We lease service equipment to hotels, where night staff lose hours carrying meals and parcels to rooms.
We need a hotel delivery robot that drives itself from reception to the guest's door, calling the lift by radio.

1. It carries 10 kg in a closed compartment of at least 22 litres. A box 230 wide, 200 deep and 200 mm high goes in level. Half a litre spilled inside must not reach the electrics.
2. The compartment opens by itself, stays locked without power, and presses a trapped hand with at most 25 N. When open, nothing reaches beyond the robot's outline.
3. It turns within a 550 mm circle, stands at most 1,100 mm high, and weighs at most 60 kg empty. Its touch screen is centred at least 850 mm above the floor.
4. It travels at 1.2 m/s on carpet and hard floors, takes 1 in 8 ramps in any direction, and crosses 10 mm lift sills from rest.
5. It stops from full speed within 0.7 m on the level, also when power fails, and stays parked on a ramp. Staff can then push it away. It stops on touching a foot ahead, and before stairs.
6. A 60 N push at the top doesn't topple it.
7. It runs 7 hours at a mean 65 W, on 24 V. It recharges within 5 hours at our existing docks: contact bars 94 and 122 mm above the floor (upper one positive, 29 V, 5 A), infrared beacons at 68 and 156 mm.
8. Indoors, 5 to 35 °C, wiped daily. No screw heads face the guest.
9. Our workshop changes the battery and frees a dead door with hand tools.
10. We take 1,500 a year at about EUR 6,000 each, tooling included.
11. The maker is a general equipment firm with sheet metal, machining, welding, moulding and electronics assembly, and suppliers for castings, forgings, extrusions, rubber, springs, thermoforming and printing.

## Design

**A base that turns in its own circle**

1. **Loads.** I plan for 8 degrees, a little over 1 in 8. The budget is 46 kg before ballast, about 51 kg with it and 61 kg laden, or 598 N. The ramp pulls 598 × sin 8° = 83 N. Starting at 1.5 m/s² adds 92 N.

2. **Wheels in the middle.** Driven wheels 100 mm behind the centre would make a 486 mm body sweep 2 × (243 + 100) = 686 mm, which is too much. So the two wheels stand on the centre line, 360 mm apart.
   - I buy 6.5 inch hub motors with brake and encoder. Separate motors, gearboxes, bearings and brakes mean more pieces to make and fit, against the price aim.
   - The ramp asks 83 × 0.085 / 2 = 3.5 N m a wheel, of 5.5 rated. A full-rate start on it would ask 7.4, of 12 peak.
   - The spring-applied brakes hold 7 N m each without power.

3. **Each wheel sprung by itself.** Six wheels on a carpet edge won't share load if they are rigid. One beam for both driven wheels would resist tilting better, but the high wheel would lift the low one.
   - Each wheel has an aluminium carrier on two 12 mm guides, with 16 mm of droop and 14 mm of bump.
   - Two springs of 1.1 N/mm, squeezed 32 mm, give about 71 N. With 48 N of wheel and carrier, a tyre carries about 119 N.
   - The tyre overhangs the guides by 48 mm and the bushes are 40 mm apart. With the whole laden weight on one tyre, a bush takes 598 × 48 / 80 = 359 N, of 410 rated. Peak thrust at the same moment would pass that, so stronger bushes or a lower current limit must be worked out, then tested.

4. **Castors hold the column upright.** Across the ramp the weight asks 598 × sin 8° × 0.304 m = 25 N m, with an estimated height of the centre of mass. The castors carry 598 − 238 = 360 N, so they must stand at least 70 mm off the middle. They stand at 80 mm, as far out as they can swivel inside the skirt. A load of 10 kg lying 36 mm to one side uses up that margin, so the anti-roll bar below must cover it.

5. **Ballast.** Four 8 mm steel leaves, 5.2 kg together, lie over the trailing castors. They keep those castors down in a stop on a descent. At 1.5 m/s² I estimate 53 N m asked and 57 available, so the margin is thin. Down ramps I therefore limit the robot to 1 m/s and its slowing to 1 m/s², which asks (83 + 61) × 0.304 = 44 N m; the brakes alone ask 165 × 0.304 = 50, to be tested.

6. **A low floor.** The 8 mm base plate lies 35 mm above the floor, but the castors are 95 mm high. They hang under two raised 6 mm bridges of S355 and swing in notches of the plate. A 3 mm steel deck closes the base. Above it, aluminium trays on eight identical 314 mm profile uprights keep the top light.

**A door that stays inside the outline**

7. **Turning door.** A hinged door would swing into the corridor. A rising door 336 mm high, starting with its top at 888 mm, would reach 1,224 mm. So the door is a 104 degree sector that turns 100 degrees about the robot's axis, behind the shell.
   - A 3 mm steel disc carries it on a shaft with two 6800 bearings.
   - A worm gearmotor gives 0.5 N m, and a 20 : 60 belt makes that about 1.4 N m. Bringing 1.1 kg at 0.17 m to 48 degrees a second in 0.2 s takes only 0.13.
   - The edge presses with 1.4 / 0.19 = 7 N.
   - The worm is also lock and brake, which saves a latch and its actuator.

8. **Goods tub.** The ABS bin has a closed floor 61 mm below the sill, so a spill stays in it. Its screws enter blind bosses from below. Its rim stays 2 mm under the head plate, because ABS outgrows the aluminium uprights and mustn't press on the plate that carries the door.

**Covers, touch and sight**

9. **Moulded covers.** Thermoformed covers need cheaper tools, but each would need trimming and bonded bosses. At 1,500 a year, moulding puts bosses, ribs and hooks in at once. The body splits on the plane through its axis, so each half draws straight. The guest's half is screwed from inside. The other half comes off with three screws for service.

10. **Bumper.** The skirt's leading arc has no screws for 122 degrees. Seven ribs stand 0.5 mm from a safety edge that switches at 15 N and 1 mm. Rated thrust is 2 × 5.5 / 0.085 = 129 N.

11. **Sensing.** A lidar looks through a slot just above the base, with 240 degrees of view. One depth camera watches the way ahead, and another faces the guest. Three drop sensors back them up at crawling speed.

**Energy and wiring**

12. **Battery.** A 512 Wh pack gives 512 / 65 = 7.9 h and takes 20 Ah / 5 A = 4 h to charge. It sits low, over a hatch. Spring-backed contacts would add pieces; plain nickel-plated copper contacts stand 1 mm proud of the skirt at the dock's heights.

13. **Stop and release.** The stop button cuts the drive and applies the brakes. A separate button feeds the brakes from the battery, so staff can push the robot.

14. **Cables.** Hub leads make free loops for the suspension. Base wires pass six grommets in the deck. The head's wires rise behind the bin, where the door never sweeps.

**Making**

- Moulded: shells, cap, lid, bin, head cover and side strips in ABS; skirt in PC-ABS; door, windows and light ring in PC; door track in acetal; dock carrier in flame-retardant ABS. They need draft; the cap, skirt and dock carrier also need a slide each.
- Laser cut flat: base plate, deck, bridges, ballast, hatch and door disc in steel; shelf, head plate, board panel and bumper rail in aluminium. No welds.
- Cut and bent: battery guard, motor and camera brackets, display strap, charge contacts. The shell bracket, 7,500 a year, is stamped.
- Machined: carriers milled; clamps, spring blocks and uprights sawn, then drilled or milled; guides, posts, door shaft and housing turned.
- Others: coiled springs, moulded brow seal, stops cut from rubber tube, die-cut foam, two circuit boards.

**Assembly**

1. Posts, drop sensors and castor bridges on the base plate.
2. Guides, carriers with wheels, then springs and blocks. The guides are tightened once the carriers have lined them up.
3. Guard, battery, hatch, wheel driver, ballast, dock contacts.
4. Deck with lidar, power board and bumper; lid.
5. Electronics panel, shelf, bin, head plate.
6. Door, motor, belt.
7. Front shell, cap, rear shell; the skirt last, from below.

**Check against the brief**

- Payload 10 kg: met, 98 × 220 / 4 on the shelf's 392 × 3² / 6 gives 9 N/mm², where it yields near 190. Volume: met, about 24.9 litres. Box: met, the mouth is about 264 wide and 240 mm high.
- Spill: met by the closed floor, on which half a litre stands about 6 mm deep, of 61.
- Door: driven open with 1.4 N m where 0.13 is asked, and inside the outline, at 193 mm radius of 243: met. Lock without power: the worm holds the door, but how hard a pull worm and belt withstand is to be tested. Hand force: 7 N rated, 2.8 / 0.19 = 15 N at peak, to be tested at the current limit.
- Turning circle 486 mm, height 975 mm, screen centre 960 mm: met.
- Mass: about 51 kg estimated, to be weighed.
- Speed: met, 135 rpm gives 1.2 m/s. Even a carpet drag of a tenth of the weight, 60 N, stays below the rated 129 N.
- Ramps: to be tested. A full-rate start at 8 degrees would need a tyre friction of 175 / 238 = 0.74, so on ramps I limit the start to 0.5 m/s², which needs (83 + 31) / 238 = 0.48.
- 10 mm sill from rest: missed on slippery floors, to be tested on others. I estimate 163 N of thrust, a friction of 0.68; with less, the robot needs a run-up. Larger castor wheels must lower the thrust; their size has to be worked out against the room to swivel and, as they will stand further in, against tipping.
- Stop: 1.2² / (2 × 1.5) = 0.48 m, plus 0.12 m for 0.1 s of reaction, met by calculation. Without power, 2 × 7 / 0.085 = 165 N stops it in 0.27 m once the brakes bite, or 0.31 m if the tyres slide at a friction of 0.6, which leaves them 0.3 s to bite: met by calculation. Parking: met, 3.5 of 7 N m, at a tyre friction of 83 / 238 = 0.35.
- Pushing by hand: met with charge in the pack, missed with a dead one, as the brakes then stay on. A small reserve battery must feed the release button; its size and charging have to be worked out.
- Foot contact: missed low on the skirt, where it may take nearly 100 N; higher up, to be tested. A second safety edge must lie behind the skirt just above the castor wheels, which swing too close to the lower rim. Its fixing and lead have to be worked out round the castors and the drop sensors' cables, and the force it leaves on a foot is to be measured. Stairs: to be tested. I limit the robot to 0.15 m/s wherever its map shows stairs. It then stops in 0.15 × 0.1 + 0.15² / (2 × 1.5) = 0.023 m, while on a slanting approach the drop sensors may see the edge only 0.028 m before a castor reaches it.
- 60 N push: to be tested, toppling estimated at 75 N. From the side it already rocks at 262 N × 0.08 / 0.95 = 22 N, the price of separate springs. An anti-roll bar must link the wheel carriers; its stiffness has to be worked out, as it takes load off the low tyre.
- Running: met with a new pack, 7.9 h. But 7 h take 455 of its 512 Wh, so ageing, cold or the cut-off at 23 V may bring a miss: a larger pack, its room and its charging time have to be worked out. Docking heights: met, bars at 94 and 122 mm, upper one positive, receivers at 68 and 156 mm. Charging: 4 h plus the final taper and whatever the electronics draw meanwhile, to be tested.
- Driving itself and calling the lift: computer, sensors and lift radio are in the model, to be tested; which radio the hotels' lifts answer has to be asked of the buyer.
- Wiping, 5 to 35 °C: to be tested. No screw heads toward the guest: met, though three in the compartment's ceiling face down.
- Battery: met with hand tools, three shell screws to reach the plug and four for the hatch. It comes out from below, so it's a workshop job. Dead door: met when it stops shut. The pulley's set screw turns with the door, so reaching it with the door part open is to be tested. Past about 60 degrees the cap's rim hides it, so the cap must come off too, by its three screws from below, which is also to be tested.
- Price: not costed; pieces, assembly and tooling must be priced against the EUR 6,000 before release. Hub motors, moulded covers, weld-free plates and the worm as lock serve it.
- Further weak spot: a hard sill blow may bring the base plate to yield in spots beside its notches. It needs S355, as in the bridges, or wider webs, to be worked out. To be tested.

**Open points**

- The model that follows doesn't yet have the second safety edge, anti-roll bar, reserve battery, larger pack and larger castor wheels. Bushes, base plate, door release and price are open too.
- All hold up its release: the anti-roll bar for safety, the second safety edge for safety and the brief, the rest for the brief.

design.py (build123d, millimetres) builds the pieces and their assembly, and ends with product, the parts list, where each made piece names the folder of its shop programs. Its other words: bodies: what moves as one, the first standing still; joins: how the copies of a body hold; joints: a tree, each at 0 in the pose drawn; stops: copies that meet at the end of a range; couples: gears, screws, belts and cables; rolls: how it runs on the floor; springs: their two ends; order: each copy with the way it comes from, and how far; show: about six seconds of the product at work; along: threaded on before the wire is fixed; carries: the load of its use; yearly: how many are made in a year; spec: the ratings, loads, sizes and flows of such a product; drives: what moves each axis; tools: tool points with their payload; harnesses: wires and cables with their ends, holds and runs, cut to length. Part 1 of 4:

FILE: design.py
"""Hotel delivery robot: a round two-wheel base under a column whose black goods door turns about the upright axis."""
import functools
import math

from build123d import *


# Bearings round the body count from the door's middle (-y) toward +x.
# The door's side is called the front. The robot travels toward +y, lidar first, and turns on the spot to face a guest; it backs only onto its dock, at a crawl.

# Skin
WALL = 3
SEAM = 0.6  # between two covers
BOND = 0.15  # glue line
FOOT_R, FOOT_Z = 238, 234  # lower edge of the shells
WAIST_R, WAIST_Z = 211, 560
NECK_R, NECK_Z = 208, 860
CROWN_R, CROWN_Z = 203, 990
SIDE_LINE = [(-262, 294), (-168, 432), (-142, 610), (-133, 886), (45, 958), (262, 977)]  # y, z: the scoop and the sloping top
SIDE_RADII = [300, 800, 45, 900]
SHOULDER = 8
BIB_R, SILL_Z = 200, 620
BROW_Y, EAR_X, EAR_Y, JAMB_Y = -106, 94, -88, -128  # the door opening from above
CAP_LINE = [(-131, 820), (-121, 855.5), (262, 913)]  # y, z: the cap's seam, which sweeps down into the seam beside the door
CAP_LINE_R = 50
CRESCENT_W, CRESCENT_TOP, CRESCENT_FOOT, CRESCENT_TIP = 160, 461, 405, 9
STRIP_W, STRIP_Z0, STRIP_Z1 = 36, 405, 768
SLIT_W, SLIT_H, SLIT_Z = 86, 12, 884
LIDAR_SLOT_Y, LIDAR_SLOT_Z = 18, 272
SLOT_BACK = [(60, 110), (232, LIDAR_SLOT_Y)]  # x, y: half of the wall that closes the slot behind the lidar's 240 degrees
JAMB_SEAM, GROOVE = [(138, SILL_Z), (155.5, SILL_Z), (159, 822)], 0.8  # x, z: the seam beside the door
PANE_T, PANE_RIM, PANE_LAP, PANE_FLANGE = 2.2, 2.4, 6, 1.5
SCREEN_Y, SCREEN_Z, SCREEN_TILT = 80, 960, 11
BEZEL_W, BEZEL_L, BEZEL_BLEND = 210, 156, 12
WINDOW_W, WINDOW_L = 166, 104
SWITCH_XS, SWITCH_Y, SWITCH_Z, SWITCH_HOLE = (-36, 0, 36), 190, 790, 16.2  # 16 mm panel switches on a sunk seat: brake release, stop, main
SWITCH_SEAT_W, SWITCH_SEAT_H = 104, 44
WELL_D, WELL_HOLE = 13, 6.4  # the rear shell's screws; under their washers the holes leave room for shrinkage
STOP_HEAD_D, STOP_HEAD_T, STOP_HEAD_H = 30, 14, 27  # it stands 9 proud of the skin, and latches after 4
SEAM_TABS = (300, 365, 800, 845)  # heights of the tabs that align the seam
CAP_RIBS = (-148, -110, -70, 70, 110, 148)  # bearings
HOOK_YS, HOOK_X, HOOK_Z, HOOK_T = (3, 11, 19, 27), 192.5, 850, 1.5  # the cap's hooks, on the side where the door leaves no room for a pillar
LEDGE_X, LEDGE_Z, LEDGE_T, LEDGE_PLAY = 198.5, 858, 2, 0.5  # the rear shell's ledge, which slides into them
RIB_T, RIB_DEPTH, RIB_PLAY = 1.3, 10, 0.3  # of tabs and ribs
RING_Z0, RING_Z1 = 211, 231
RING_PLAY = 1.5  # under the lid, so that the ring can give with the skirt
SKIRT_R, SKIRT_Z = 243, 32
SKIRT_LINE = [(SKIRT_R, RING_Z0), (241, 70), (233, SKIRT_Z)]  # r, z
SKIRT_MOUTH_R = 227  # scalloped where the castors swing
SKIRT_LUGS, SKIRT_LUG_R = (-119, -61, -48, 48, 61, 119), 210  # the leading arc is free, and gives onto the safety edge
SKIRT_RIBS, SKIRT_RIB_R, SKIRT_RIB_Z, SKIRT_RIB_L = range(114, 247, 22), 238.2, 190, 130  # bearings; they press the edge before a wall can reach the lid
CONTACT_ZS, CONTACT_SLOT = (94, 122), (36, 6)
DOCK_EYE_ZS, DOCK_EYE_D = (68, 156), 10
LID_R, LID_BORE_R, LID_T = 239, 208, 2.5
LID_LUGS, FOOT_LUGS, LID_LUG_R = (-30, 30), (-84, 84), 200  # the second pair of screws holds the front shell's feet too
LID_LIFT, LID_STEP_R = 4, 234  # the lid's raised middle centres the shells, and sheds water
LID_TOP = LID_LIFT + WALL
FOOT_LUG_Z, FOOT_LUG_T = LID_TOP + 1.5, 2  # the front shell's feet lie on two pads of the lid
LED_WALL_R, LED_WALL_H = 220, 18
LID_LIP_R, LID_LIP_H, LID_LIP_HALF = 236, 6, 45  # backs the light ring on the dock's side only
BOSS_D, INSERT_D, INSERT_L = 9, 5, 8  # M4 heat-set inserts
INSERT_HEAD_D, INSERT_HEAD_T = 7, 0.8  # the front shell's brackets bear on the heads of its inserts

# Door
DOOR_FOOT_R, DOOR_TOP_R, DOOR_Z0, DOOR_Z1, DOOR_ROUND = 193, 189.5, 552, 888, 32
DOOR_HALF, DOOR_SWING = 52, 100
DOOR_HUB_R, DOOR_PCD, DOOR_HOLES = 28, 25, (-135, -35, 35, 135)  # bearings: uneven, so that the shaft fits one way only
ARM_R, ARM_T, ARM_HALF, ARM_HOLES = 156, 3, 39, [(85, -31), (40, 0), (85, 31)]  # the steel sector on which the roof lies; its screws: radius, bearing
ARM_Z = DOOR_Z1 - WALL - ARM_T
DOOR_PLAY = 2  # to all that stands still
MAGNET_R, MAGNET_BEARING, MAGNET_D, MAGNET_H = 75, 46, 6, 5

# Fasteners
CLEAR = {3: 3.4, 4: 4.5, 5: 5.5, 6: 6.6}
PITCH = {3: 0.5, 4: 0.7, 5: 0.8, 6: 1.0}
BUTTON_HEAD = {3: (5.7, 1.65, 2), 4: (7.6, 2.2, 2.5), 5: (9.5, 2.75, 3), 6: (10.5, 3.3, 4)}  # ISO 7380: head, height, key
THREAD_DEPTH, DRILL_DEPTH, LEAD_IN = 16, 20, 0.5
TIE_SLOT, TIE_SLOT_PITCH = (7, 3.2), 10
CLINCH_HOLE, STANDOFF_HOLE, STANDOFF_L = 5.4, 4.2, 10  # M4 clinch nut; M3 clinch nut and standoff
WASHER = {4: (9, 4.3, 0.8), 6: (17, 6.4, 3)}  # ISO 7089 M4, DIN 7349 M6: outside, bore, thickness

# Chassis
PLATE_R, PLATE_Z, PLATE_T = 224, SKIRT_Z + WALL, 8
PLATE_TOP = PLATE_Z + PLATE_T
PLATE_SETBACK = 6  # of its leading arc: room for the skirt to give
DECK_R, DECK_T, DECK_TOP = 215, 3, RING_Z1
DECK_Z = DECK_TOP - DECK_T
POST_X, POST_Y, POST_D = 145, 105, 16
WHEEL_D, WHEEL_W, WHEEL_X = 170, 48, 180  # 6.5 inch hub motor
BRAKE_D, BRAKE_L = 90, 20
AXLE_Z, AXLE_D, AXLE_FLATS, AXLE_END_X = WHEEL_D / 2, 16, 14, 112
GUIDE_X, GUIDE_Y, GUIDE_D, GUIDE_SPIGOT = 132, 42, 12, 3  # ground shafting 12 h6
PILOT_HOLE, PILOT_PLAY, PILOT_L = 9, 0.03, 7  # the guides' feet stand in reamed holes
CARRIER_W, CARRIER_L, CARRIER_H, CARRIER_Z = 36, 144, 70, 65
CLAMP_W, CLAMP_L, CLAMP_T, CLAMP_GAP, CLAMP_HOLES = 35, 46, 15, 0.5, (18, 32)
# The clamp lies under the axle: its screws pull against the carrier's deep side, and leave the two bush seats parallel.
CLAMP_SEAT_Z, AXLE_SEAT_Z = AXLE_Z - CARRIER_Z - AXLE_FLATS / 2 + CLAMP_GAP, AXLE_Z - CARRIER_Z + AXLE_FLATS / 2
CLAMP_SEAT_W, AXLE_SEAT_W, CLAMP_BORE = CLAMP_L + 1, AXLE_D + 0.1, (11, 30)
BLOCK_W, BLOCK_L, BLOCK_T, BLOCK_SCREW_Y, BLOCK_SEAT_D, BLOCK_BORE = 35, 116, 15, 18, GUIDE_D + 0.1, (11, 4)
BLOCK_Z = DECK_Z - BLOCK_T
GUIDE_L = PILOT_L + BLOCK_Z + GUIDE_SPIGOT - PLATE_TOP
BUSH_D, BUSH_L, BUSH_PLAY = 21, 30, 0.04  # ball bush LM12
BUSH_SEAT_D = BUSH_D + 0.02  # room for retaining compound
DROOP, BUMP, STOP_D, STOP_BORE = 16, 14, 24, GUIDE_D - 0.3  # the foot and the crest of an 8 degree ramp take 11
# Each carrier slides by itself under two springs, so that its tyre keeps its load while the other one rises or drops.
SPRING_D, SPRING_WIRE, SPRING_COILS, SPRING_FREE = 30, 2.2, 10, 110
SPRING_Z = CARRIER_Z + CARRIER_H
SPRING_L = BLOCK_Z - SPRING_Z
DROOP_STOP_L = CARRIER_Z - DROOP - PLATE_TOP
BUMP_STOP_L = SPRING_L - BUMP
CASTOR_X, CASTOR_Y, CASTOR_ROOM_R = 80, 155, 55  # as far out as they can swivel inside the skirt: they hold the column upright, along a ramp and across it
CASTOR_D, CASTOR_W, CASTOR_H, CASTOR_TRAIL, CASTOR_PLATE, CASTOR_HOLES = 75, 22, 95, 15, 60, 48
BRIDGE_T, BRIDGE_EDGE = 6, [(100, 90), (152, 123), (132, 172), (108, 196)]  # x, y: one side, from above
BRIDGE_TOP = CASTOR_H + BRIDGE_T
BRIDGE_SCREWS = [(-139, 128), (0, 119), (0, 180), (139, 128)]  # on spacer posts, which stand on both sides of each castor
SPACER_L = CASTOR_H - PLATE_TOP
# Leaves on the trailing bridge load both castor pairs alike, and keep the trailing pair down in a stop of 1.5 m/s2 down an 8 degree ramp.
WEIGHT_R, WEIGHT_YS, WEIGHT_LEAVES, WEIGHT_SCREW, WEIGHT_HOLE = 222, (-200, -124), 4, (122, -136), 13
RAIL_R, RAIL_W, RAIL_T, RAIL_HALF = 229, 35, 3, 72
RAIL_POSTS, RAIL_POST_R = (115, 158, 202, 245), 203  # bearings: it hangs under the deck, behind the skirt's free rim
RAIL_Z = DECK_Z - SPACER_L - RAIL_T
EDGE_R, EDGE_DEPTH, EDGE_H, EDGE_HALF = 237.5, 14, 12, 70  # the safety edge lies 0.5 behind the skirt's ribs
BATTERY_W, BATTERY_L, BATTERY_H, BATTERY_Y = 160, 110, 174, -27  # set back, it balances the computer and the lidar
BATTERY_GRIP = (8, 36, 14)
PEG_D, PEG_L, PEG_PLAY = 7.1, 20, 1  # M5 clinch standoffs hang from the guard, round the pack's top
PAD_W, PAD_L, PAD_T, PAD_SQUEEZE, PAD_CORNER = 100, 100, 6, 2, 5
BATTERY_Z = PLATE_Z + PAD_T - PAD_SQUEEZE
HATCH, HATCH_CORNER, HATCH_LAP, HATCH_T, HATCH_HOLES = (BATTERY_W + 4, BATTERY_L + 4), 6, 3, 3, (220, 52)  # the opening through which the battery comes out
FINGER_NOTCH = (22, 36)  # at each end of that opening
GUARD_T, GUARD_Y, GUARD_TOE_Y = 1.5, 90, 112
GUARD_EDGE = [(82, -GUARD_TOE_Y), (82, -40), (110, -40), (110, 12), (55, 12), (55, GUARD_TOE_Y)]  # x, y: one side, from above
GUARD_Z = BATTERY_Z + BATTERY_H + PAD_T - PAD_SQUEEZE
GUARD_SCREW_X, GUARD_SCREW_Y = 30, 104
POWER_BOARD, POWER_AT, POWER_HOLES, BOARD_T = (156, 120), (18, 0), (146, 110), 1.6  # on the deck: with the rear shell off, a hand reaches the fuses and the battery's plug
DRIVER, DRIVER_CASE_H, DRIVER_Z, DRIVER_HOLES = (150, 97, 31), 76, 158, (130, 86)
DOCK_Y, DOCK_W, DOCK_TOP, DOCK_FOOT, DOCK_GUSSET_X = -226, 66, 168, (42, 27), 17.2
DOCK_SCREW, DOCK_SLIDE = (11, -206), 6  # the carrier slides back in slots while the skirt goes on or off
CONTACT_W, CONTACT_H, CONTACT_T, CONTACT_STUD_X = 64, 12, 2, 26
CONTACT_NOSE, CONTACT_RISE = (32, 4.6), 16.7  # it stands 1 proud of the skirt
DROP_R, DROP_BEARINGS, DROP_HOLES = 205, (130, 180, 230), 37  # ahead of each tyre and of the leading castors: they back the camera up, at 0.3 m/s or less
DECK_GROMMETS = {"battery": (-68, -12), "power": (-25, -112), "signals": (35, -112), "floor": (76, 80), "left brake": (-80, -104), "right brake": (80, -104)}
GUARD_TIES = [(x, -25, 90) for x in (-97, 97)]  # x, y, heading of the bundle
DECK_TIE, BRAKE_TIES = (-56, 84, 0), [(x, -104, 0) for x in (-108, 108)]
BRIDGE_TIE_Y = 161
BRIDGE_TIES, BRIDGE_TIE_SLOT, BRIDGE_TIE_PITCH = [(20, BRIDGE_TIE_Y, 0), (122, BRIDGE_TIE_Y, 0), (-20, 183, 90), (-122, BRIDGE_TIE_Y, 0)], (10, 6), 12
LIDAR_Y, LIDAR_D, LIDAR_H, LIDAR_HOLES = 156, 77, 37, 44

# Frame
PROFILE, UPRIGHT_L, PROFILE_LIP = 20, 314, 1.6  # 20 x 20 profile, slot 6
PROFILE_SLOT = [(3.1, 10), (3.1, 8.4), (5.2, 8.4), (5.2, 6.3), (2.9, 4)]  # half of one slot
LOWER_X, LOWER_Y, UPPER_X, UPPER_Y = 110, 60, 160, 45
TRAY_T, SHELF_R, HEAD_R, HEAD_EAR_R, HEAD_EAR_END = 3, 196, 180, 197, 281
SHELF_Z = DECK_TOP + UPRIGHT_L
SHELF_TOP = SHELF_Z + TRAY_T
HEAD_Z = SHELF_TOP + UPRIGHT_L
HEAD_TOP = HEAD_Z + TRAY_T
RISER = (-66, 163)  # where the head's cables pass shelf and head plate
GROMMET_HOLE, GROMMET_BORE = 25, 19
SHELF_TIES = [(-132, 10, 90), (-132, -90, 90)]
HEAD_TIES = [(-122, 20, 90), (-125, 85, 90), (-20, 128, 0)]
TIE_MOUNT_ZS = (610, 705, 800)
BIN_R, BIN_X, BIN_Y, BIN_DRAFT, BIN_FOOT, BIN_MOUTH_HALF = 182, 148, 146, 1, 8, 49
BIN_SCREWS, BIN_RIB_R = (140, 70), 110
BIN_PLAY = 2  # under the head plate, so that a long or warm bin never presses on the plate that carries the door
COVER_T, COVER_HALF, COVER_BORE_R, COVER_SCREWS, COVER_SCREW_R = 2.5, 58, 92, (-40, 0, 40), 150
TRACK_H, TRACK_STOP = 12, 1  # the stops stand 1 degree past the door's edges
TRACK_SCREWS, TRACK_SCREW_R = (-48, 0, 48, 90, 132), 178
BRACKET_T, BRACKET_W, BRACKET_L, BRACKET_CORNER, BRACKET_HOLE_Z, BRACKET_SCREW = 2, 32, 30, 3, 20, (8, -20)
PILLARS = [(-185, -12, 50), (-129, 139, 80), (50, 174, 80)]  # x, y, length
PANEL_W, PANEL_Z0, PANEL_Z1, PANEL_T = 300, 280, 538, 2
TRUNK_X, TRUNK_NOTCH = 52, (36, 40)
PANEL_Y = LOWER_Y + PROFILE / 2 + PANEL_T  # the face that carries the boards
PANEL_SCREWS = [(x, z) for x in (-LOWER_X, LOWER_X) for z in (292, 528)]
COMPUTER, COMPUTER_AT, COMPUTER_HOLES = (130, 100, 40), (-85, 410), (110, 114)
ROUTER, ROUTER_AT, ROUTER_EARS = (84, 60, 26), (112, 488), [(-28, 37), (28, -37)]
CONTROL_BOARD, CONTROL_AT, CONTROL_HOLES = (110, 80), (88, 390), (100, 70)
SPEAKERS, SPEAKER_W, SPEAKER_HOLES = [(-68, 312), (-8, 312)], 52, 42
PANEL_TIES = [(92, 312, 90), (132, 322, 90)]
EAR_T = 3  # mounting flanges of the bought units
CAMERA, CAMERA_Y, CAMERA_Z, CAMERA_HOLES = (90, 25, 25), -160, 438, 45
# The rear camera stands close behind the slit and sees from 10 degrees up to 50 down: the floor from 0.7 m ahead of the skirt,
#   and the robot's whole height at the 0.6 m that a stop from 1.2 m/s takes.
REAR_CAMERA, REAR_CAMERA_LENS, REAR_CAMERA_TILT, REAR_CAMERA_HOLES = (44, 12, 10), (200.5, 887.5), 20, 30  # lens: y, z
REAR_CAMERA_TOE_Y, REAR_CAMERA_ROOM = 154, 52

# Door drive
SHAFT_D, SHAFT_FLANGE_D, SHAFT_FLANGE_T = 10, 35, 5
BEARING_D, BEARING_W, BEARING_ZS = 19, 5, (855, 870)  # 6800
BEARING_SEAT_D, JOURNAL_D = BEARING_D - 0.01, SHAFT_D + 0.004  # 19 K7, 10 k5
HOUSING_D, HOUSING_FLANGE_D, HOUSING_FLANGE_T, HOUSING_PCD = 26, 55, 4, 42
BELT_PITCH, BELT_W, SMALL_TEETH, LARGE_TEETH, BELT_CENTRES = 3, 9, 20, 60, 87.9  # HTD 300-3M-9
PULLEY_Z, PULLEY_HUB_L, PULLEY_L = 894, 7.5, 20.2
RELEASE_BEARING = 155  # of the large pulley's set screw, past the camera and under the cap's rim: with the rear shell off, a long key frees a dead door
MOTOR_BEARING, MOTOR_Z = 230, 891
MOTOR_HOLES = [(x, y) for x in (-25, 8) for y in (-9, 9)]
MOTOR_FEET = [(x, y) for x in (-22, 5) for y in (-33, 33)]
MOTOR_BRACKET_T, MOTOR_BRACKET_SPAN, MOTOR_BRACKET_W, MOTOR_BRACKET_L = 2, 40, 84, 48
LAMP, REED_HOLES = (20, 105), 14
REED_LEAD = 10  # degrees: a magnet stops short of its reed, which reports shut only once the door's edge is behind the jamb

UP = (Align.CENTER, Align.CENTER, Align.MIN)
DOWN = (Align.CENTER, Align.CENTER, Align.MAX)
FAR = 300  # beyond the skin
SCREEN_PLANE = Plane(Location((0, SCREEN_Y, SCREEN_Z), (SCREEN_TILT, 0, 0)))
REAR_CAMERA_PLANE = Plane((0, *REAR_CAMERA_LENS), (-1, 0, 0), Vector(0, 1, 0).rotate(Axis.X, -REAR_CAMERA_TILT)).offset(-REAR_CAMERA[2])  # its back


def polar(r, bearing):
    return r * math.sin(math.radians(bearing)), -r * math.cos(math.radians(bearing))


def grid(w, h, x=0, y=0):
    return [(x + i * w / 2, y + k * h / 2) for i in (-1, 1) for k in (-1, 1)]


def facing_front(x, y, z):
    """A plane that looks toward -y: its x is the product's, its y is up."""
    return Plane((x, y, z), (1, 0, 0), (0, -1, 0))


def facing_rear(x, y, z):
    """A plane that looks toward +y: its x is the product's -x, its y is up."""
    return Plane((x, y, z), (-1, 0, 0), (0, 1, 0))


def meridian(bearing):
    """The upright plane through the axis at a bearing: its x is the radius, its y the height."""
    return Plane((0, 0, 0), (*polar(1, bearing), 0), (*polar(1, bearing - 90), 0))


def in_plan(place, points):
    return [tuple((place * Pos(point)).position)[:2] for point in points]


def mirrored(half):
    """An outline from its points on the +x side."""
    return [*half, *[(-x, y) for x, y in half[::-1]]]


def corner(sketch, point):
    return sketch.vertices().sort_by_distance((*point, 0))[0]


# ---------------------------------------------------------------- skin

@functools.cache
def column(inset):
    """The body as turned about its axis, inset from the outside."""
    with BuildPart() as body:
        with BuildSketch(Plane.YZ):
            with BuildLine():
                flank = Line((WAIST_R - inset, WAIST_Z), (NECK_R - inset, NECK_Z))
                flare = TangentArc(flank @ 0, (FOOT_R - inset, FOOT_Z), tangent=-(flank % 0))
                crown = TangentArc(flank @ 1, (CROWN_R - inset, CROWN_Z), tangent=flank % 1)
                Polyline(crown @ 1, (0, CROWN_Z), (0, FOOT_Z), flare @ 1)
            make_face()
        revolve(axis=Axis.Z)
    return body.part


@functools.cache
def skin(inset):
    """The column with its scoop, sloping top and rounded shoulder, and the bib that stands in the scoop."""
    turned = column(inset)
    with BuildPart() as body:
        with BuildSketch(Plane.YZ) as side:
            Polygon(*SIDE_LINE[::-1], (SIDE_LINE[0][0], 0), (SIDE_LINE[-1][0], 0), align=None)
            for point, radius in zip(SIDE_LINE[1:], SIDE_RADII):
                fillet(corner(side, point), radius)
            if inset:
                offset(amount=-inset)
        extrude(amount=FAR, both=True)
        add(turned, mode=Mode.INTERSECT)
        scooped = [f for f in body.faces() if f.geom_type in (GeomType.PLANE, GeomType.CYLINDER) and f.center().Z > FOOT_Z + 1]
        edges = [e for f in scooped for e in f.edges()]
        fillet([e for e in edges if edges.count(e) == 1], SHOULDER - inset)
        with Locations((0, 0, SILL_Z)):
            Cylinder(BIB_R - inset, SILL_Z - LIDAR_SLOT_Z, align=DOWN)
    return body.part


@functools.cache
def under_seam(lift):
    """All that lies below the cap's seam."""
    line = [(y - lift / 2, z + lift) for y, z in CAP_LINE]
    with BuildPart() as region:
        with BuildSketch(Plane.YZ) as side:
            Polygon(*line[::-1], (-FAR, line[0][1]), (-FAR, 0), (line[-1][0], 0), align=None)
            fillet(corner(side, line[1]), CAP_LINE_R)
        extrude(amount=FAR, both=True)
    return region.part


@functools.cache
def doorway(inset=0):
    """The opening for the door, from the sill up through the cap's brow."""
    jamb_x = math.sqrt(BIB_R ** 2 - JAMB_Y ** 2)
    with BuildPart() as opening:
        with BuildSketch(Plane.XY.offset(SILL_Z)) as plan:
            with BuildLine():
                ThreePointArc((-jamb_x, JAMB_Y), (0, -BIB_R), (jamb_x, JAMB_Y))
                ThreePointArc((-EAR_X, EAR_Y), (0, BROW_Y), (EAR_X, EAR_Y))
                for s in (-1, 1):
                    SagittaArc((s * jamb_x, JAMB_Y), (s * EAR_X, EAR_Y), -s * 9)
            make_face()
            fillet([corner(plan, (s * EAR_X, EAR_Y)) for s in (-1, 1)], 20)
            if inset:
                offset(amount=-inset)
        extrude(amount=CROWN_Z - SILL_Z)
    return opening.part


def crescent_outline(grow):
    with BuildSketch() as outline:
        with BuildLine():
            smile = ThreePointArc((-CRESCENT_W / 2, CRESCENT_TOP), (0, CRESCENT_FOOT), (CRESCENT_W / 2, CRESCENT_TOP))
            Line(smile @ 1, smile @ 0)
        make_face()
        fillet(outline.vertices(), CRESCENT_TIP)
        if grow:
            offset(amount=grow)
    return Plane.XZ * outline.sketch


def slit_outline(grow):
    with BuildSketch(facing_rear(0, 0, SLIT_Z)) as outline:
        SlotOverall(SLIT_W + 2 * grow, SLIT_H + 2 * grow)
    return outline.sketch


def strip_outline(grow):
    with BuildSketch(Plane.YZ) as outline:
        with Locations((0, (STRIP_Z0 + STRIP_Z1) / 2)):
            SlotOverall(STRIP_Z1 - STRIP_Z0 + 2 * grow, STRIP_W + 2 * grow, rotation=90)
    return outline.sketch


def seam_tabs():
    """Level ribs of the rear shell, which reach across the seam inside the front shell, and the ledge that holds the cap down."""
    root, tip, bore = column(WALL / 2), column(WALL + RIB_PLAY), column(WALL + RIB_DEPTH)
    reach = [max(point.X for point, _ in bore.find_intersection_points(Axis((0, 0, z), (1, 0, 0)))) for z in SEAM_TABS]
    with BuildPart() as tabs:
        for z, half in zip(SEAM_TABS, reach):
            with BuildSketch(facing_rear(0, -10, z)):
                with GridLocations(2 * (half + RIB_DEPTH), 0, 2, 1):
                    Rectangle(2 * RIB_DEPTH, RIB_T)
            extrude(amount=80, taper=-0.6)
        with BuildSketch(facing_rear(LEDGE_X + RIB_DEPTH, SEAM / 2, LEDGE_Z)):
            Rectangle(2 * RIB_DEPTH, LEDGE_T)
        extrude(amount=80, taper=-0.6)
        add(root, mode=Mode.INTERSECT)
        with BuildPart(mode=Mode.SUBTRACT):
            with Locations((0, SEAM / 2 - 10, 0)):
                Box(2 * FAR, 20, CROWN_Z, align=UP)
            add(tip, mode=Mode.SUBTRACT)
    return tabs.part


# Shell brackets: the origin is on the plate, under the face that meets the shell's boss.
FRONT_BRACKETS = [Location((x, -82, SHELF_Z), (180, 0, 0)) for x in (-160, 160)]
REAR_BRACKETS = [Location((x, 152, SHELF_Z), (0, 180, 0)) for x in (-112, 112)] + [Location((0, 180, HEAD_Z), (0, 180, 0))]


def bracket_eye(place):
    return (place * Pos(0, 0, BRACKET_HOLE_Z)).position


def bracket_feet(places):
    return [tuple((place * Pos(s * BRACKET_SCREW[0], BRACKET_SCREW[1])).position)[:2] for place in places for s in (-1, 1)]


FOOT_SCREWS = [polar(LID_LUG_R, bearing) for bearing in FOOT_LUGS]


def shell_feet():
    """Two ledges of the front shell that lie on the base lid, each with an open slot for its screw."""
    (x, y), sole = FOOT_SCREWS[1], DECK_TOP + FOOT_LUG_Z
    with BuildPart() as feet:
        with BuildSketch(facing_front(x - 7, y + 7, sole + FOOT_LUG_T / 2)):
            Rectangle(50, FOOT_LUG_T - 0.2, align=(Align.MIN, Align.CENTER))
        extrude(amount=130, taper=-0.6)
        with BuildSketch(Plane.XY.offset(sole)):
            SlotCenterPoint((x, y + 10), (x, y), CLEAR[4])
        extrude(amount=2 * FOOT_LUG_T, both=True, mode=Mode.SUBTRACT)
        mirror(about=Plane.YZ)
    return feet.part


def jamb_seams():
    """Grooves that carry the cap's seam down both sides of the door, and across to the sill."""
    (x0, z0), (x1, _), (x2, z2) = JAMB_SEAM
    floor = Pos(0, GROOVE, 0) * skin(0)
    with BuildPart() as grooves:
        with BuildSketch(Plane.XZ.offset(-BROW_Y)):
            Polygon((x0, z0), (x1 + GROOVE, z0), (x2 + GROOVE, z2), (x2, z2), (x1, z0 + GROOVE), (x0, z0 + GROOVE), align=None)
            mirror(about=Plane.YZ)
        extrude(amount=50, dir=(0, -1, 0))
        add(floor, mode=Mode.SUBTRACT)
    return grooves.part


def make_front_shell():
    outside, room, below, opening = skin(0), skin(WALL), under_seam(0), doorway()
    crescent, strip, clip, feet, grooves = crescent_outline(0), strip_outline(0), skin(WALL / 2), shell_feet(), jamb_seams()
    seats = [facing_front(*bracket_eye(place)).offset(INSERT_HEAD_T) for place in FRONT_BRACKETS]
    door = door_body(-DOOR_PLAY)
    with BuildPart() as shell:
        add(outside)
        add(room, mode=Mode.SUBTRACT)
        add(below, mode=Mode.INTERSECT)
        split(bisect_by=Plane.XZ.offset(SEAM / 2))
        add(opening, mode=Mode.SUBTRACT)
        add(grooves, mode=Mode.SUBTRACT)
        extrude(crescent, FAR, (0, -1, 0), mode=Mode.SUBTRACT)
        extrude(strip, FAR, both=True, mode=Mode.SUBTRACT)
        with BuildPart():  # a lip closes the sill up to the door
            with BuildSketch(meridian(-BIN_MOUTH_HALF)):
                with Locations((BIB_R - WALL / 2, SILL_Z)):
                    Rectangle(RIB_DEPTH, 2, align=Align.MAX)
            revolve(axis=Axis.Z, revolution_arc=2 * BIN_MOUTH_HALF)
            add(door, mode=Mode.SUBTRACT)
        with BuildPart():  # bosses for the inserts, each with a web to the wall
            with BuildSketch(*seats):
                Circle(BOSS_D / 2)
            extrude(amount=65, taper=-0.6)
            for seat in seats:
                with BuildSketch(seat):
                    with Locations((math.copysign(20, seat.origin.X), 0)):
                        Rectangle(40, RIB_T)
                extrude(amount=65, taper=-0.6)
            with BuildSketch(*seats):
                Circle(INSERT_D / 2)
            extrude(amount=INSERT_L, mode=Mode.SUBTRACT)
            with BuildSketch(*[seat.offset(INSERT_L) for seat in seats]):
                Circle(INSERT_D / 2)
            extrude(amount=55, taper=0.6, mode=Mode.SUBTRACT)
            add(feet)
            add(clip, mode=Mode.INTERSECT)
    return shell.part


@functools.cache
def rear_hollows(grow):
    """The screw wells and the flat seat of the three switches, sunk into the rear shell."""
    with BuildPart() as hollows:
        with BuildSketch(*[facing_rear(*bracket_eye(place)).offset(WALL - grow) for place in REAR_BRACKETS]):
            Circle(WELL_D / 2 + grow)
        extrude(amount=45, taper=-1)
        with BuildSketch(facing_rear(0, SWITCH_Y - grow, SWITCH_Z)):
            SlotOverall(SWITCH_SEAT_W + 2 * grow, SWITCH_SEAT_H + 2 * grow)
        extrude(amount=35, taper=-8)
    return hollows.part


def lidar_slot(lift=0):
    """The gap above the base through which the lidar looks; its roof has draft."""
    with BuildPart() as slot:
        with BuildSketch(Plane.YZ):
            Polygon((LIDAR_SLOT_Y, 0), (FAR, 0), (FAR, LIDAR_SLOT_Z + lift + 1.4), (LIDAR_SLOT_Y, LIDAR_SLOT_Z + lift - 1.6), align=None)
        extrude(amount=FAR, both=True)
    return slot.part


def slot_plan(grow):
    """The lidar slot from above, as far in as its back wall."""
    (x0, y0), (x1, y1) = SLOT_BACK
    with BuildSketch(mode=Mode.PRIVATE) as plan:
        Polygon(*mirrored([(x0, y0), (2 * x1 - x0, 2 * y1 - y0), (2 * x1 - x0, FAR)]), align=None)
        fillet([corner(plan, (s * x0, y0)) for s in (-1, 1)], 60)
        if grow:
            offset(amount=grow)
    return plan.sketch


def make_rear_shell():
    outside, room, below, clip = column(0), column(WALL), under_seam(0), column(WALL / 2)
    slit, strip, tabs = slit_outline(0), strip_outline(0), seam_tabs()
    backs, hollows, slot, roofed, ceiling = rear_hollows(WALL), rear_hollows(0), lidar_slot(), lidar_slot(WALL), slot_plan(LID_T)
    with BuildPart() as shell:
        add(outside)
        add(room, mode=Mode.SUBTRACT)
        add(below, mode=Mode.INTERSECT)
        split(bisect_by=Plane.XZ.offset(-SEAM / 2), keep=Keep.BOTTOM)
        with BuildPart():
            extrude(ceiling, FAR, (0, 0, 1))
            add(roofed, mode=Mode.INTERSECT)
            add(backs)
            add(clip, mode=Mode.INTERSECT)
        add(hollows, mode=Mode.SUBTRACT)
        add(slot, mode=Mode.SUBTRACT)
        extrude(slit, FAR, mode=Mode.SUBTRACT)
        extrude(strip, FAR, both=True, mode=Mode.SUBTRACT)
        add(tabs)
        with Locations(*[facing_rear(*bracket_eye(place)) for place in REAR_BRACKETS]):
            Cylinder(WELL_HOLE / 2, 4 * WALL, mode=Mode.SUBTRACT)
        with Locations(*[facing_rear(x, SWITCH_Y, SWITCH_Z) for x in SWITCH_XS]):
            Cylinder(SWITCH_HOLE / 2, 4 * WALL, mode=Mode.SUBTRACT)
    return shell.part


@functools.cache
def cap_body(inset):
    """The skin with the screen's raised bezel, which is blended into it."""
    plain = skin(inset)
    with BuildPart() as bezel:
        with BuildSketch(SCREEN_PLANE.offset(-inset)):
            RectangleRounded(BEZEL_W - inset, BEZEL_L - inset, 14 - inset / 2)
        with BuildSketch(SCREEN_PLANE.offset(-inset - 14)):
            RectangleRounded(BEZEL_W + 20 - inset, BEZEL_L + 20 - inset, 24 - inset / 2)
        loft()
        fillet(bezel.faces().sort_by(Axis(SCREEN_PLANE.origin, SCREEN_PLANE.z_dir))[-1].edges(), 5 - inset)
        add(plain)
        fillet(bezel.edges(Select.NEW), BEZEL_BLEND + inset)
    return bezel.part


DISPLAY, DISPLAY_PAD_T, DISPLAY_SQUEEZE, STRAP_T, STRAP_W = (184, 122, 11), 5, 1.6, 1.5, 130
GASKET_T, GASKET_SQUEEZE = 1.5, 0.5  # closed-cell foam seals the screen to the cap
DISPLAY_PAD_W, DISPLAY_PAD_Y = 24, 46  # two strips of the gasket's area, near the strap's ends
DISPLAY_DEPTH = WALL + GASKET_T - GASKET_SQUEEZE
WINDOW_THROAT = (WINDOW_W - 2, WINDOW_L - 2, 2)
STRAP_LINE = [tuple(SCREEN_PLANE.from_local_coords((0, s * 62, -(DISPLAY_DEPTH + DISPLAY[2] + DISPLAY_PAD_T - DISPLAY_SQUEEZE + STRAP_T / 2))))[1:] for s in (-1, 1)]
STRAP_SCREWS = [(x, y + s * 11, z + STRAP_T / 2) for x in (-45, 45) for s, (y, z) in zip((-1, 1), STRAP_LINE)]
DISPLAY_PIN_R, DISPLAY_PIN_L = 1.4, 5  # six pins locate the display
DISPLAY_PINS = [tuple(SCREEN_PLANE.from_local_coords((s * x, y, -WALL - DISPLAY_PIN_L)))
                for s in (-1, 1) for x, y in ((DISPLAY[0] / 2 + 1.8, 0), (80, DISPLAY[1] / 2 + 1.7), (80, -DISPLAY[1] / 2 - 2.8))]


def hook_notch():
    """The way of the rear shell's ledge through the cap's hooks."""
    with BuildPart() as notch:
        with BuildSketch(Plane.YZ.offset(LEDGE_X - LEDGE_PLAY)):
            with Locations((sum(HOOK_YS) / len(HOOK_YS), LEDGE_Z)):
                Rectangle(HOOK_YS[-1] + RIB_DEPTH, LEDGE_T + 2 * LEDGE_PLAY)
        extrude(amount=60, taper=-1)
    return notch.part


def make_top_cap():
    outside, room, clip = cap_body(0), cap_body(WALL), cap_body(WALL / 2)
    below, opening, shell_room, notch = under_seam(SEAM), doorway(), column(WALL + RIB_PLAY), hook_notch()
    (y0, z0), (y1, z1) = CAP_LINE[1:]
    with BuildPart() as cap:
        add(outside)
        add(room, mode=Mode.SUBTRACT)
        add(below, mode=Mode.SUBTRACT)
        add(opening, mode=Mode.SUBTRACT)
        with BuildSketch(SCREEN_PLANE.offset(-WALL - 0.5)):
            RectangleRounded(*WINDOW_THROAT)
        extrude(amount=2 * WALL, taper=-15, mode=Mode.SUBTRACT)
        with BuildPart():  # ribs that centre the shells, hooks and bosses
            for bearing in CAP_RIBS:
                x, y = polar(NECK_R - WALL, bearing)
                with BuildSketch(Plane.XY.offset(z0 + (y - y0) * (z1 - z0) / (y1 - y0) - 7)):
                    with Locations((x, y)):
                        Rectangle(RIB_T, 2 * RIB_DEPTH, rotation=bearing)
                extrude(amount=85, taper=-0.6)
            with BuildSketch(Plane.XY.offset(HOOK_Z)):
                with Locations(*[(HOOK_X + RIB_DEPTH, y) for y in HOOK_YS]):
                    Rectangle(2 * RIB_DEPTH, HOOK_T)
            extrude(amount=100, taper=-0.6)
            add(notch, mode=Mode.SUBTRACT)
            for x, y, length in PILLARS:
                seat = Plane((x, y, HEAD_TOP + length))
                with BuildSketch(seat):
                    Circle(BOSS_D / 2)
                extrude(amount=30, taper=-0.6)
                with Locations(seat):
                    Cylinder(INSERT_D / 2, INSERT_L, align=UP, mode=Mode.SUBTRACT)
                with Locations(seat.offset(INSERT_L)):
                    Cone(INSERT_D / 2, INSERT_D / 2 - 0.3, 25, align=UP, mode=Mode.SUBTRACT)
            for x, y, z in DISPLAY_PINS:
                with Locations((x, y, z)):
                    Cone(DISPLAY_PIN_R, DISPLAY_PIN_R + 0.2, 15, align=UP)
            with Locations(*STRAP_SCREWS):  # for 2.9 tapping screws
                Cone(3.2, 3.5, 25, align=UP)
                Cone(1.15, 0.9, 25, align=UP, mode=Mode.SUBTRACT)
            add(clip, mode=Mode.INTERSECT)
            with BuildPart(mode=Mode.SUBTRACT):
                add(below)
                add(shell_room, mode=Mode.SUBTRACT)
    return cap.part


def pane(outline, body, way):
    """A window that lies flush in a shell, cored from behind, with a flange that is bonded to the shell's inside."""
    plug, flange, core = outline(-0.2), outline(PANE_LAP), outline(-PANE_RIM)
    face, skin_back, seat, back = body(0), body(PANE_T), body(WALL + BOND), body(WALL + BOND + PANE_FLANGE)
    with BuildPart() as window:
        extrude(plug, FAR, way)
        add(face, mode=Mode.INTERSECT)
        with BuildPart():
            extrude(flange, FAR, way)
            add(seat, mode=Mode.INTERSECT)
        add(back, mode=Mode.SUBTRACT)
        with BuildPart(mode=Mode.SUBTRACT):
            extrude(core, FAR, way)
            add(skin_back, mode=Mode.INTERSECT)
    return window.part


def bib(inset):
    with BuildPart() as drum:
        Cylinder(BIB_R - inset, SILL_Z, align=UP)
    return drum.part


def make_crescent_window():
    return pane(crescent_outline, bib, (0, -1, 0))


def camera_room():
    """Behind the rear window's plain skin, from its middle up."""
    skin_back = column(PANE_T)
    with BuildPart() as room:
        with BuildSketch(facing_rear(0, NECK_R, SLIT_Z)):
            Rectangle(REAR_CAMERA_ROOM, SLIT_H + PANE_LAP, align=(Align.CENTER, Align.MIN))
        extrude(amount=-20, taper=-1)
        add(skin_back, mode=Mode.INTERSECT)
    return room.part


def make_rear_window():
    """Its upper rim and flange are left out in front of the camera."""
    plain, room = pane(slit_outline, column, (0, 1, 0)), camera_room()
    with BuildPart() as window:
        add(plain)
        add(room, mode=Mode.SUBTRACT)
    return window.part


def make_side_strip():
    return pane(strip_outline, column, (1, 0, 0))


@functools.cache
def skirt_body(inset):
    line = [(r - inset, z + inset * (z == SKIRT_Z)) for r, z in SKIRT_LINE]
    with BuildPart() as body:
        with BuildSketch(Plane.YZ) as half:
            Polygon(*line[::-1], (0, RING_Z0), (0, line[-1][1]), align=None)
            fillet(corner(half, line[1]), 200)
            fillet(corner(half, line[2]), 7 - inset)
        revolve(axis=Axis.Z)
    return body.part


def dock_openings():
    with BuildSketch(Plane.XZ) as openings:
        with Locations(*[(0, z) for z in CONTACT_ZS]):
            SlotOverall(*CONTACT_SLOT)
        with Locations(*[(0, z) for z in DOCK_EYE_ZS]):
            Circle(DOCK_EYE_D / 2)
    return openings.sketch


def lugged_bore(radius, bearings, screw_r):
    """A round opening into which screw lugs stand, with the lugs' M4 holes."""
    with BuildSketch() as bore:
        Circle(radius)
        for bearing in bearings:
            with Locations(polar(screw_r + 10, bearing)):
                SlotCenterToCenter(20, 18, rotation=bearing + 90, mode=Mode.SUBTRACT)
        with Locations(*[polar(screw_r, bearing) for bearing in bearings]):
            Circle(CLEAR[4] / 2)
    return bore.sketch


def make_skirt():
    outside, room, clip, openings = skirt_body(0), skirt_body(WALL), skirt_body(WALL / 2), dock_openings()
    mouth = lugged_bore(SKIRT_MOUTH_R, SKIRT_LUGS, SKIRT_LUG_R) + holes(CASTORS, 2 * CASTOR_ROOM_R)
    with BuildPart() as skirt:
        add(outside)
        add(room, mode=Mode.SUBTRACT)
        extrude(mouth, PLATE_TOP, (0, 0, 1), mode=Mode.SUBTRACT)
        extrude(openings, FAR, mode=Mode.SUBTRACT)
        with BuildPart():
            with BuildSketch(Plane.XY.offset(SKIRT_RIB_Z)):
                for bearing in SKIRT_RIBS:
                    with Locations(polar(SKIRT_RIB_R + WALL, bearing)):
                        Rectangle(RIB_T, 2 * WALL, rotation=bearing)
            extrude(amount=-SKIRT_RIB_L, taper=-0.6)
            add(clip, mode=Mode.INTERSECT)
    return skirt.part


RING_TONGUE_R, RING_TOP = SKIRT_R - WALL - BOND, RING_Z1 - RING_PLAY
RING_SECTION = [(SKIRT_R - 0.5, RING_Z0), (LID_R + 0.5, RING_TOP), (LID_R - 1.2, RING_TOP),
                (RING_TONGUE_R - 1.6, RING_Z0 - 7), (RING_TONGUE_R - 0.1, RING_Z0 - 7), (RING_TONGUE_R, RING_Z0)]


def make_light_ring():
    """One half of the ring; its tongue is bonded inside the skirt's rim."""
    with BuildPart() as ring:
        with BuildSketch(meridian(-89.9)):
            Polygon(*RING_SECTION, align=None)
        revolve(axis=Axis.Z, revolution_arc=179.8)
    return ring.part


VENT_W, VENT_PITCH, VENT_COUNT, VENT_SILL = 3, 8, 25, 18  # slots in the lid's wall let sound and warm air out
LEAD_X, LEAD_WAY = -20, (6, 9)  # where the lidar's lead passes the lid's wall


def lead_way():
    with BuildPart() as way:
        with BuildSketch():
            with Locations((LEAD_X, SLOT_BACK[0][1] + 5)):
                Rectangle(LEAD_WAY[0], 30)
        extrude(amount=LEAD_WAY[1], taper=3)
    return way.part

def make_base_lid():
    """Closes the base above the light ring, and is floor and back wall of the lidar slot; the LED strip sticks to its hanging wall."""
    bore = lugged_bore(LID_BORE_R, LID_LUGS + FOOT_LUGS, LID_LUG_R) - slot_plan(LID_T)
    face, back, way, shell_room = slot_plan(0), slot_plan(LID_T + 0.2), lead_way(), Pos(0, 0, -DECK_TOP) * column(WALL + 1.5)
    wall_h = LIDAR_SLOT_Z - 2 - DECK_TOP
    with BuildPart() as lid:
        with BuildSketch(Plane.YZ):
            Polygon((0, LID_LIFT), (LED_WALL_R - 2.1, LID_LIFT), (LED_WALL_R - 1.8, -LED_WALL_H), (LED_WALL_R - 0.2, -LED_WALL_H), (LED_WALL_R + 0.05, LID_LIFT),
                    (LID_STEP_R - WALL, LID_LIFT), (LID_STEP_R - LID_T, 0),
                    (LID_R + 0.5, 0), (LID_R + 0.45, LID_T - 1), (LID_R - 0.5, LID_T),
                    (LID_STEP_R, LID_T), (LID_STEP_R - 0.3, LID_TOP - 1.5), (LID_STEP_R - 2, LID_TOP), (0, LID_TOP), align=None)
        revolve(axis=Axis.Z)
        with BuildSketch(meridian(-LID_LIP_HALF)):
            Polygon((LID_LIP_R - 1.8, 0), (LID_LIP_R - 1.7, -LID_LIP_H), (LID_LIP_R - 0.7, -LID_LIP_H), (LID_LIP_R, 0), align=None)
        revolve(axis=Axis.Z, revolution_arc=2 * LID_LIP_HALF)
        with Locations(*LID_SCREWS, *FOOT_SCREWS):
            Cone(BOSS_D / 2, BOSS_D / 2 + 0.2, LID_LIFT, align=UP)
        with Locations(*[(x, y, LID_TOP) for x, y in FOOT_SCREWS]):
            Cylinder(BOSS_D / 2, FOOT_LUG_Z - LID_TOP, align=UP)
        extrude(bore, FOOT_LUG_Z, (0, 0, 1), mode=Mode.SUBTRACT)
        with BuildPart():  # the wall reaches down to the deck, as a dam
            extrude(back, wall_h, (0, 0, 1), taper=0.6)
            extrude(face, wall_h, (0, 0, 1), taper=-0.6, mode=Mode.SUBTRACT)
            with BuildSketch(Plane((0, SLOT_BACK[0][1], VENT_SILL))):
                with GridLocations(VENT_PITCH, 0, VENT_COUNT, 1):
                    Rectangle(VENT_W, 80)
            extrude(amount=wall_h, taper=-1, mode=Mode.SUBTRACT)
            with BuildPart(mode=Mode.INTERSECT):
                add(shell_room)
                Cylinder(LID_STEP_R - 1, LID_LIFT, align=UP)
        with Locations((0, LIDAR_Y, 0)):
            Cone(LIDAR_D / 2 + 0.7, LIDAR_D / 2 + 0.5, LID_TOP, align=UP, mode=Mode.SUBTRACT)
        add(way, mode=Mode.SUBTRACT)
    return lid.part


@functools.cache
def door_body(inset, drop=0):
    """The door's dome, inset from the outside; drop lowers its roof further."""
    roof = DOOR_Z1 - inset - drop
    with BuildPart() as body:
        with BuildSketch(Plane.YZ) as half:
            Polygon((0, DOOR_Z0), (DOOR_FOOT_R - inset, DOOR_Z0), (DOOR_TOP_R - inset, roof), (0, roof), align=None)
            fillet(corner(half, (DOOR_TOP_R, DOOR_Z1)), DOOR_ROUND - inset - drop)
        revolve(axis=Axis.Z)
    return body.part


def make_door():
    """A sector of a dome: its roof lies on the door disc, and is centred by the shaft."""
    outside, room = door_body(0), door_body(WALL)
    with BuildPart() as door:
        add(outside)
        add(room, mode=Mode.SUBTRACT)
        with BuildSketch() as plan:
            Polygon((0, 0), polar(2 * FAR, -DOOR_HALF), polar(2 * FAR, DOOR_HALF), align=None)
            Circle(DOOR_HUB_R)
            fillet([corner(plan, polar(DOOR_HUB_R, s * DOOR_HALF)) for s in (-1, 1)], 10)
            Circle(SHAFT_D / 2 + 0.15, mode=Mode.SUBTRACT)
            add(holes(DOOR_SCREWS, BUTTON_HEAD[4][0] + 1), mode=Mode.SUBTRACT)
            add(holes(ARM_SCREWS, CLEAR[4]), mode=Mode.SUBTRACT)
        extrude(amount=CROWN_Z, mode=Mode.INTERSECT)
        with Locations(*[(*polar(MAGNET_R, s * MAGNET_BEARING), DOOR_Z1 - WALL) for s in (-1, 1)]):  # magnet cups
            Cone(4.6, 4.8, MAGNET_H, align=DOWN)
            Cylinder(MAGNET_D / 2 + 0.05, MAGNET_H, align=DOWN, mode=Mode.SUBTRACT)
    return door.part


def make_brow_seal():
    """The black lip in the cap's opening. It narrows the gap above the door to 2 against fingers, and doesn't touch the door."""
    edge, inner, outside, below, door = doorway(BOND), doorway(BOND + 2.5), skin(0), under_seam(SEAM), door_body(-DOOR_PLAY)
    with BuildPart() as seal:
        add(edge)
        add(inner, mode=Mode.SUBTRACT)
        add(outside, mode=Mode.INTERSECT)
        add(below, mode=Mode.SUBTRACT)
        add(door, mode=Mode.SUBTRACT)
    return seal.part


# ---------------------------------------------------------------- sheet metal

def holes(points, d):
    """Round holes, as a sketch to subtract."""
    with BuildSketch(mode=Mode.PRIVATE) as pattern:
        with Locations(*points):
            Circle(d / 2)
    return pattern.sketch


def tie_slots(ties, slot=TIE_SLOT, pitch=TIE_SLOT_PITCH):
    """Pairs of slots, each leaving a bridge for a cable tie."""
    with BuildSketch(mode=Mode.PRIVATE) as pattern:
        with Locations(*[Location((x, y), heading) for x, y, heading in ties]):
            with GridLocations(0, pitch, 1, 2):
                SlotOverall(*slot)
    return pattern.sketch


def folded(line, thickness):
    """The section of a sheet that is bent along a middle line (y, z), with an inside radius of one thickness."""
    with BuildSketch(Plane.YZ, mode=Mode.PRIVATE) as section:
        with BuildLine() as middle:
            FilletPolyline(*line, radius=1.5 * thickness)
        path = middle.wire()
        sides = [path.offset_2d(thickness / 2, side=side, closed=False) for side in (Side.LEFT, Side.RIGHT)]
        ends = [Edge.make_line(*[min((side @ 0, side @ 1), key=lambda p: (p - Vector(end)).length) for side in sides]) for end in (line[0], line[-1])]
        make_face([*sides[0].edges(), *sides[1].edges(), *ends])
    return section.sketch


# ---------------------------------------------------------------- chassis

CASTORS = grid(2 * CASTOR_X, 2 * CASTOR_Y)
GUIDES = grid(2 * GUIDE_X, 2 * GUIDE_Y)
POSTS = grid(2 * POST_X, 2 * POST_Y)
LOWER_UPRIGHTS = grid(2 * LOWER_X, 2 * LOWER_Y)
UPPER_UPRIGHTS = grid(2 * UPPER_X, 2 * UPPER_Y)
BLOCK_SCREWS = grid(2 * GUIDE_X, 2 * BLOCK_SCREW_Y)
CASTOR_BOLTS = [point for castor in CASTORS for point in grid(CASTOR_HOLES, CASTOR_HOLES, *castor)]
BRIDGE_FEET = [(x, s * y) for s in (-1, 1) for x, y in BRIDGE_SCREWS]
SKIRT_SCREWS = [polar(SKIRT_LUG_R, bearing) for bearing in SKIRT_LUGS]
DOCK_SCREWS = [(s * DOCK_SCREW[0], DOCK_SCREW[1]) for s in (-1, 1)]
DROP_PLACES = [Location((*polar(DROP_R, bearing), 0), (0, 0, bearing)) for bearing in DROP_BEARINGS]
DROP_SCREWS = [point for place in DROP_PLACES for point in in_plan(place, [(-DROP_HOLES / 2, 0), (DROP_HOLES / 2, 0)])]
HATCH_SCREWS = grid(*HATCH_HOLES, 0, BATTERY_Y)
RAIL_SCREWS = [polar(RAIL_POST_R, bearing) for bearing in RAIL_POSTS]
WEIGHT_SCREWS = mirrored([WEIGHT_SCREW])
POWER_SCREWS = grid(*POWER_HOLES, *POWER_AT) + [POWER_AT]
GUARD_SCREWS = grid(2 * GUARD_SCREW_X, 2 * GUARD_SCREW_Y)
BATTERY_PEGS = mirrored([((BATTERY_W + PEG_D) / 2 + PEG_PLAY, 2), (40, BATTERY_Y + (BATTERY_L + PEG_D) / 2 + PEG_PLAY)])
LID_SCREWS = [polar(LID_LUG_R, bearing) for bearing in LID_LUGS]
LIDAR_SCREWS = grid(LIDAR_HOLES, LIDAR_HOLES, 0, LIDAR_Y)
PLATE_THREADS = {5: HATCH_SCREWS, 4: SKIRT_SCREWS, 3: DROP_SCREWS}
DECK_NUTS = LID_SCREWS + FOOT_SCREWS
BRIDGE_THREADS = {4: [(x, y) for x, y in GUARD_SCREWS if y > 0], 6: [(x, -y) for x, y in WEIGHT_SCREWS]}


def make_base_plate():
    with BuildPart() as plate:
        with BuildSketch() as plan:
            Circle(PLATE_R)
            with Locations((0, -PLATE_SETBACK)):
                Circle(PLATE_R, mode=Mode.INTERSECT)
            with GridLocations(2 * WHEEL_X + 60, 0, 2, 1):
                RectangleRounded(WHEEL_W + 70, WHEEL_D + 4, 8, mode=Mode.SUBTRACT)
            add(holes(CASTORS, 2 * CASTOR_ROOM_R), mode=Mode.SUBTRACT)
            fillet([v for v in plan.vertices() if math.hypot(v.X, v.Y) > PLATE_R - PLATE_SETBACK], 4)
            with Locations((0, BATTERY_Y)):
                RectangleRounded(*HATCH, HATCH_CORNER, mode=Mode.SUBTRACT)
                RectangleRounded(HATCH[0] + 2 * FINGER_NOTCH[0], FINGER_NOTCH[1], 12, mode=Mode.SUBTRACT)
            with Locations(*DROP_PLACES):
                RectangleRounded(24, 9, 3, mode=Mode.SUBTRACT)
            with Locations(*[(x, y + DOCK_SLIDE / 2) for x, y in DOCK_SCREWS]):
                SlotCenterToCenter(DOCK_SLIDE, CLEAR[6], rotation=90, mode=Mode.SUBTRACT)
            for d, points in ((PILOT_HOLE, GUIDES), (CLEAR[6], POSTS + BRIDGE_FEET), *PLATE_THREADS.items()):
                add(holes(points, d), mode=Mode.SUBTRACT)
        extrude(amount=PLATE_T)
    return plate.part


def make_battery_hatch():
    with BuildPart() as hatch:
        with BuildSketch() as plan:
            RectangleRounded(*[side + 2 * HATCH_LAP for side in HATCH], HATCH_CORNER + HATCH_LAP)
            ears = [pitch + 18 for pitch in HATCH_HOLES]
            RectangleRounded(*ears, 9)
            fillet([corner(plan, point) for point in grid(HATCH[0] + 2 * HATCH_LAP, ears[1])], 4)
            add(holes(grid(*HATCH_HOLES), CLEAR[5]), mode=Mode.SUBTRACT)
        extrude(amount=HATCH_T)
    return hatch.part


def make_deck():
    with BuildPart() as deck:
        with BuildSketch():
            Circle(DECK_R)
            for points, d in ((POSTS + BLOCK_SCREWS + RAIL_SCREWS, CLEAR[6]), (LOWER_UPRIGHTS, CLEAR[5]), (LIDAR_SCREWS, CLEAR[3]), (DECK_GROMMETS.values(), GROMMET_HOLE),
                              (DECK_NUTS, CLINCH_HOLE), (POWER_SCREWS, STANDOFF_HOLE)):
                add(holes(points, d), mode=Mode.SUBTRACT)
            add(tie_slots([DECK_TIE, *BRAKE_TIES]), mode=Mode.SUBTRACT)
        extrude(amount=DECK_T)
    return deck.part


def make_castor_bridge():
    with BuildPart() as bridge:
        with BuildSketch() as plan:
            Polygon(*mirrored(BRIDGE_EDGE), align=None)
            fillet(plan.vertices(), 6)
            for d, points in ((CLEAR[6], [(x, y) for x, y in CASTOR_BOLTS if y > 0] + BRIDGE_SCREWS), *BRIDGE_THREADS.items()):
                add(holes(points, d), mode=Mode.SUBTRACT)
            add(tie_slots(BRIDGE_TIES, BRIDGE_TIE_SLOT, BRIDGE_TIE_PITCH), mode=Mode.SUBTRACT)
        extrude(amount=BRIDGE_T)
    return bridge.part


def make_counterweight():
    """One leaf, from the base plate's sheet; it clears the nuts and screw heads on the bridge."""
    with BuildPart() as leaf:
        with BuildSketch() as plan:
            with Locations((0, sum(WEIGHT_YS) / 2)):
                Rectangle(2 * WEIGHT_R, WEIGHT_YS[1] - WEIGHT_YS[0])
            Circle(WEIGHT_R, mode=Mode.INTERSECT)
            fillet(plan.vertices(), 5)
            add(holes(CASTOR_BOLTS + BRIDGE_FEET, WEIGHT_HOLE), mode=Mode.SUBTRACT)
            with Locations(*[(x, y) for x, y in CASTOR_BOLTS + BRIDGE_FEET if -CASTOR_Y < y < WEIGHT_YS[1]]):  # the inner row runs out at the edge
                Rectangle(WEIGHT_HOLE, WEIGHT_HOLE, align=(Align.CENTER, Align.MIN), mode=Mode.SUBTRACT)
            add(holes(WEIGHT_SCREWS, CLEAR[6]), mode=Mode.SUBTRACT)
        extrude(amount=PLATE_T)
    return leaf.part


GUARD_HALF = [(GUARD_TOE_Y, BRIDGE_TOP + GUARD_T / 2), (GUARD_Y + GUARD_T / 2, BRIDGE_TOP + GUARD_T / 2), (GUARD_Y + GUARD_T / 2, GUARD_Z + GUARD_T / 2)]
GUARD_LINE = [(-y, z) for y, z in GUARD_HALF] + GUARD_HALF[::-1]
DRIVER_SCREWS = grid(*DRIVER_HOLES, 0, DRIVER_Z)


def make_battery_guard():
    section = folded(GUARD_LINE, GUARD_T)
    with BuildPart() as guard:
        extrude(section, FAR, both=True)
        with BuildSketch() as plan:
            Polygon(*mirrored(GUARD_EDGE), align=None)
            fillet(plan.vertices(), 4)
            add(holes(GUARD_SCREWS, CLEAR[4]), mode=Mode.SUBTRACT)
            add(holes([DECK_GROMMETS["battery"]], GROMMET_HOLE + 5), mode=Mode.SUBTRACT)
            add(holes(BATTERY_PEGS, PEG_D), mode=Mode.SUBTRACT)
            add(tie_slots(GUARD_TIES), mode=Mode.SUBTRACT)
        extrude(amount=DECK_Z, mode=Mode.INTERSECT)
        with BuildSketch(Plane.XZ):
            add(holes(DRIVER_SCREWS, CLINCH_HOLE))
        extrude(amount=GUARD_TOE_Y, mode=Mode.SUBTRACT)
    return guard.part


def make_bumper_rail():
    """Backs the safety edge, and takes a knock on the skirt into the deck."""
    with BuildPart() as rail:
        with BuildSketch() as plan:
            Polygon((0, 0), *[polar(2 * FAR, 180 + s * RAIL_HALF) for s in (-1, 0, 1)], align=None)
            Circle(RAIL_R, mode=Mode.INTERSECT)
            Circle(RAIL_R - RAIL_W, mode=Mode.SUBTRACT)
            fillet(plan.vertices(), 4)
            add(holes(RAIL_SCREWS, CLEAR[6]), mode=Mode.SUBTRACT)
        extrude(amount=RAIL_T)
    return rail.part


def foam_pad(width, length, thickness):
    with BuildPart() as pad:
        with BuildSketch():
            RectangleRounded(width, length, PAD_CORNER)
        extrude(amount=thickness)
    return pad.part


def make_battery_pad():
    return foam_pad(PAD_W, PAD_L, PAD_T)


def make_display_pad():
    return foam_pad(STRAP_W - 10, DISPLAY_PAD_W, DISPLAY_PAD_T)


def make_display_gasket():
    with BuildPart() as gasket:
        with BuildSketch():
            RectangleRounded(*DISPLAY[:2], PAD_CORNER)
            RectangleRounded(*WINDOW_THROAT, mode=Mode.SUBTRACT)
        extrude(amount=GASKET_T)
    return gasket.part


def make_wheel_carrier():
    with BuildPart() as carrier:
        Box(CARRIER_W, CARRIER_L, CARRIER_H, align=UP)
        for width, roof in ((CLAMP_SEAT_W, CLAMP_SEAT_Z), (AXLE_SEAT_W, AXLE_SEAT_Z)):
            Box(CARRIER_W, width, roof, align=UP, mode=Mode.SUBTRACT)
        with GridLocations(0, 2 * GUIDE_Y, 1, 2):
            Hole(BUSH_SEAT_D / 2)
        chamfer(carrier.edges().filter_by(GeomType.CIRCLE), LEAD_IN)
        with Locations(*[(x, y, CARRIER_H) for x, y in grid(*CLAMP_HOLES)]):
            CounterBoreHole(CLEAR[6] / 2, CLAMP_BORE[0] / 2, CLAMP_BORE[1])
    return carrier.part
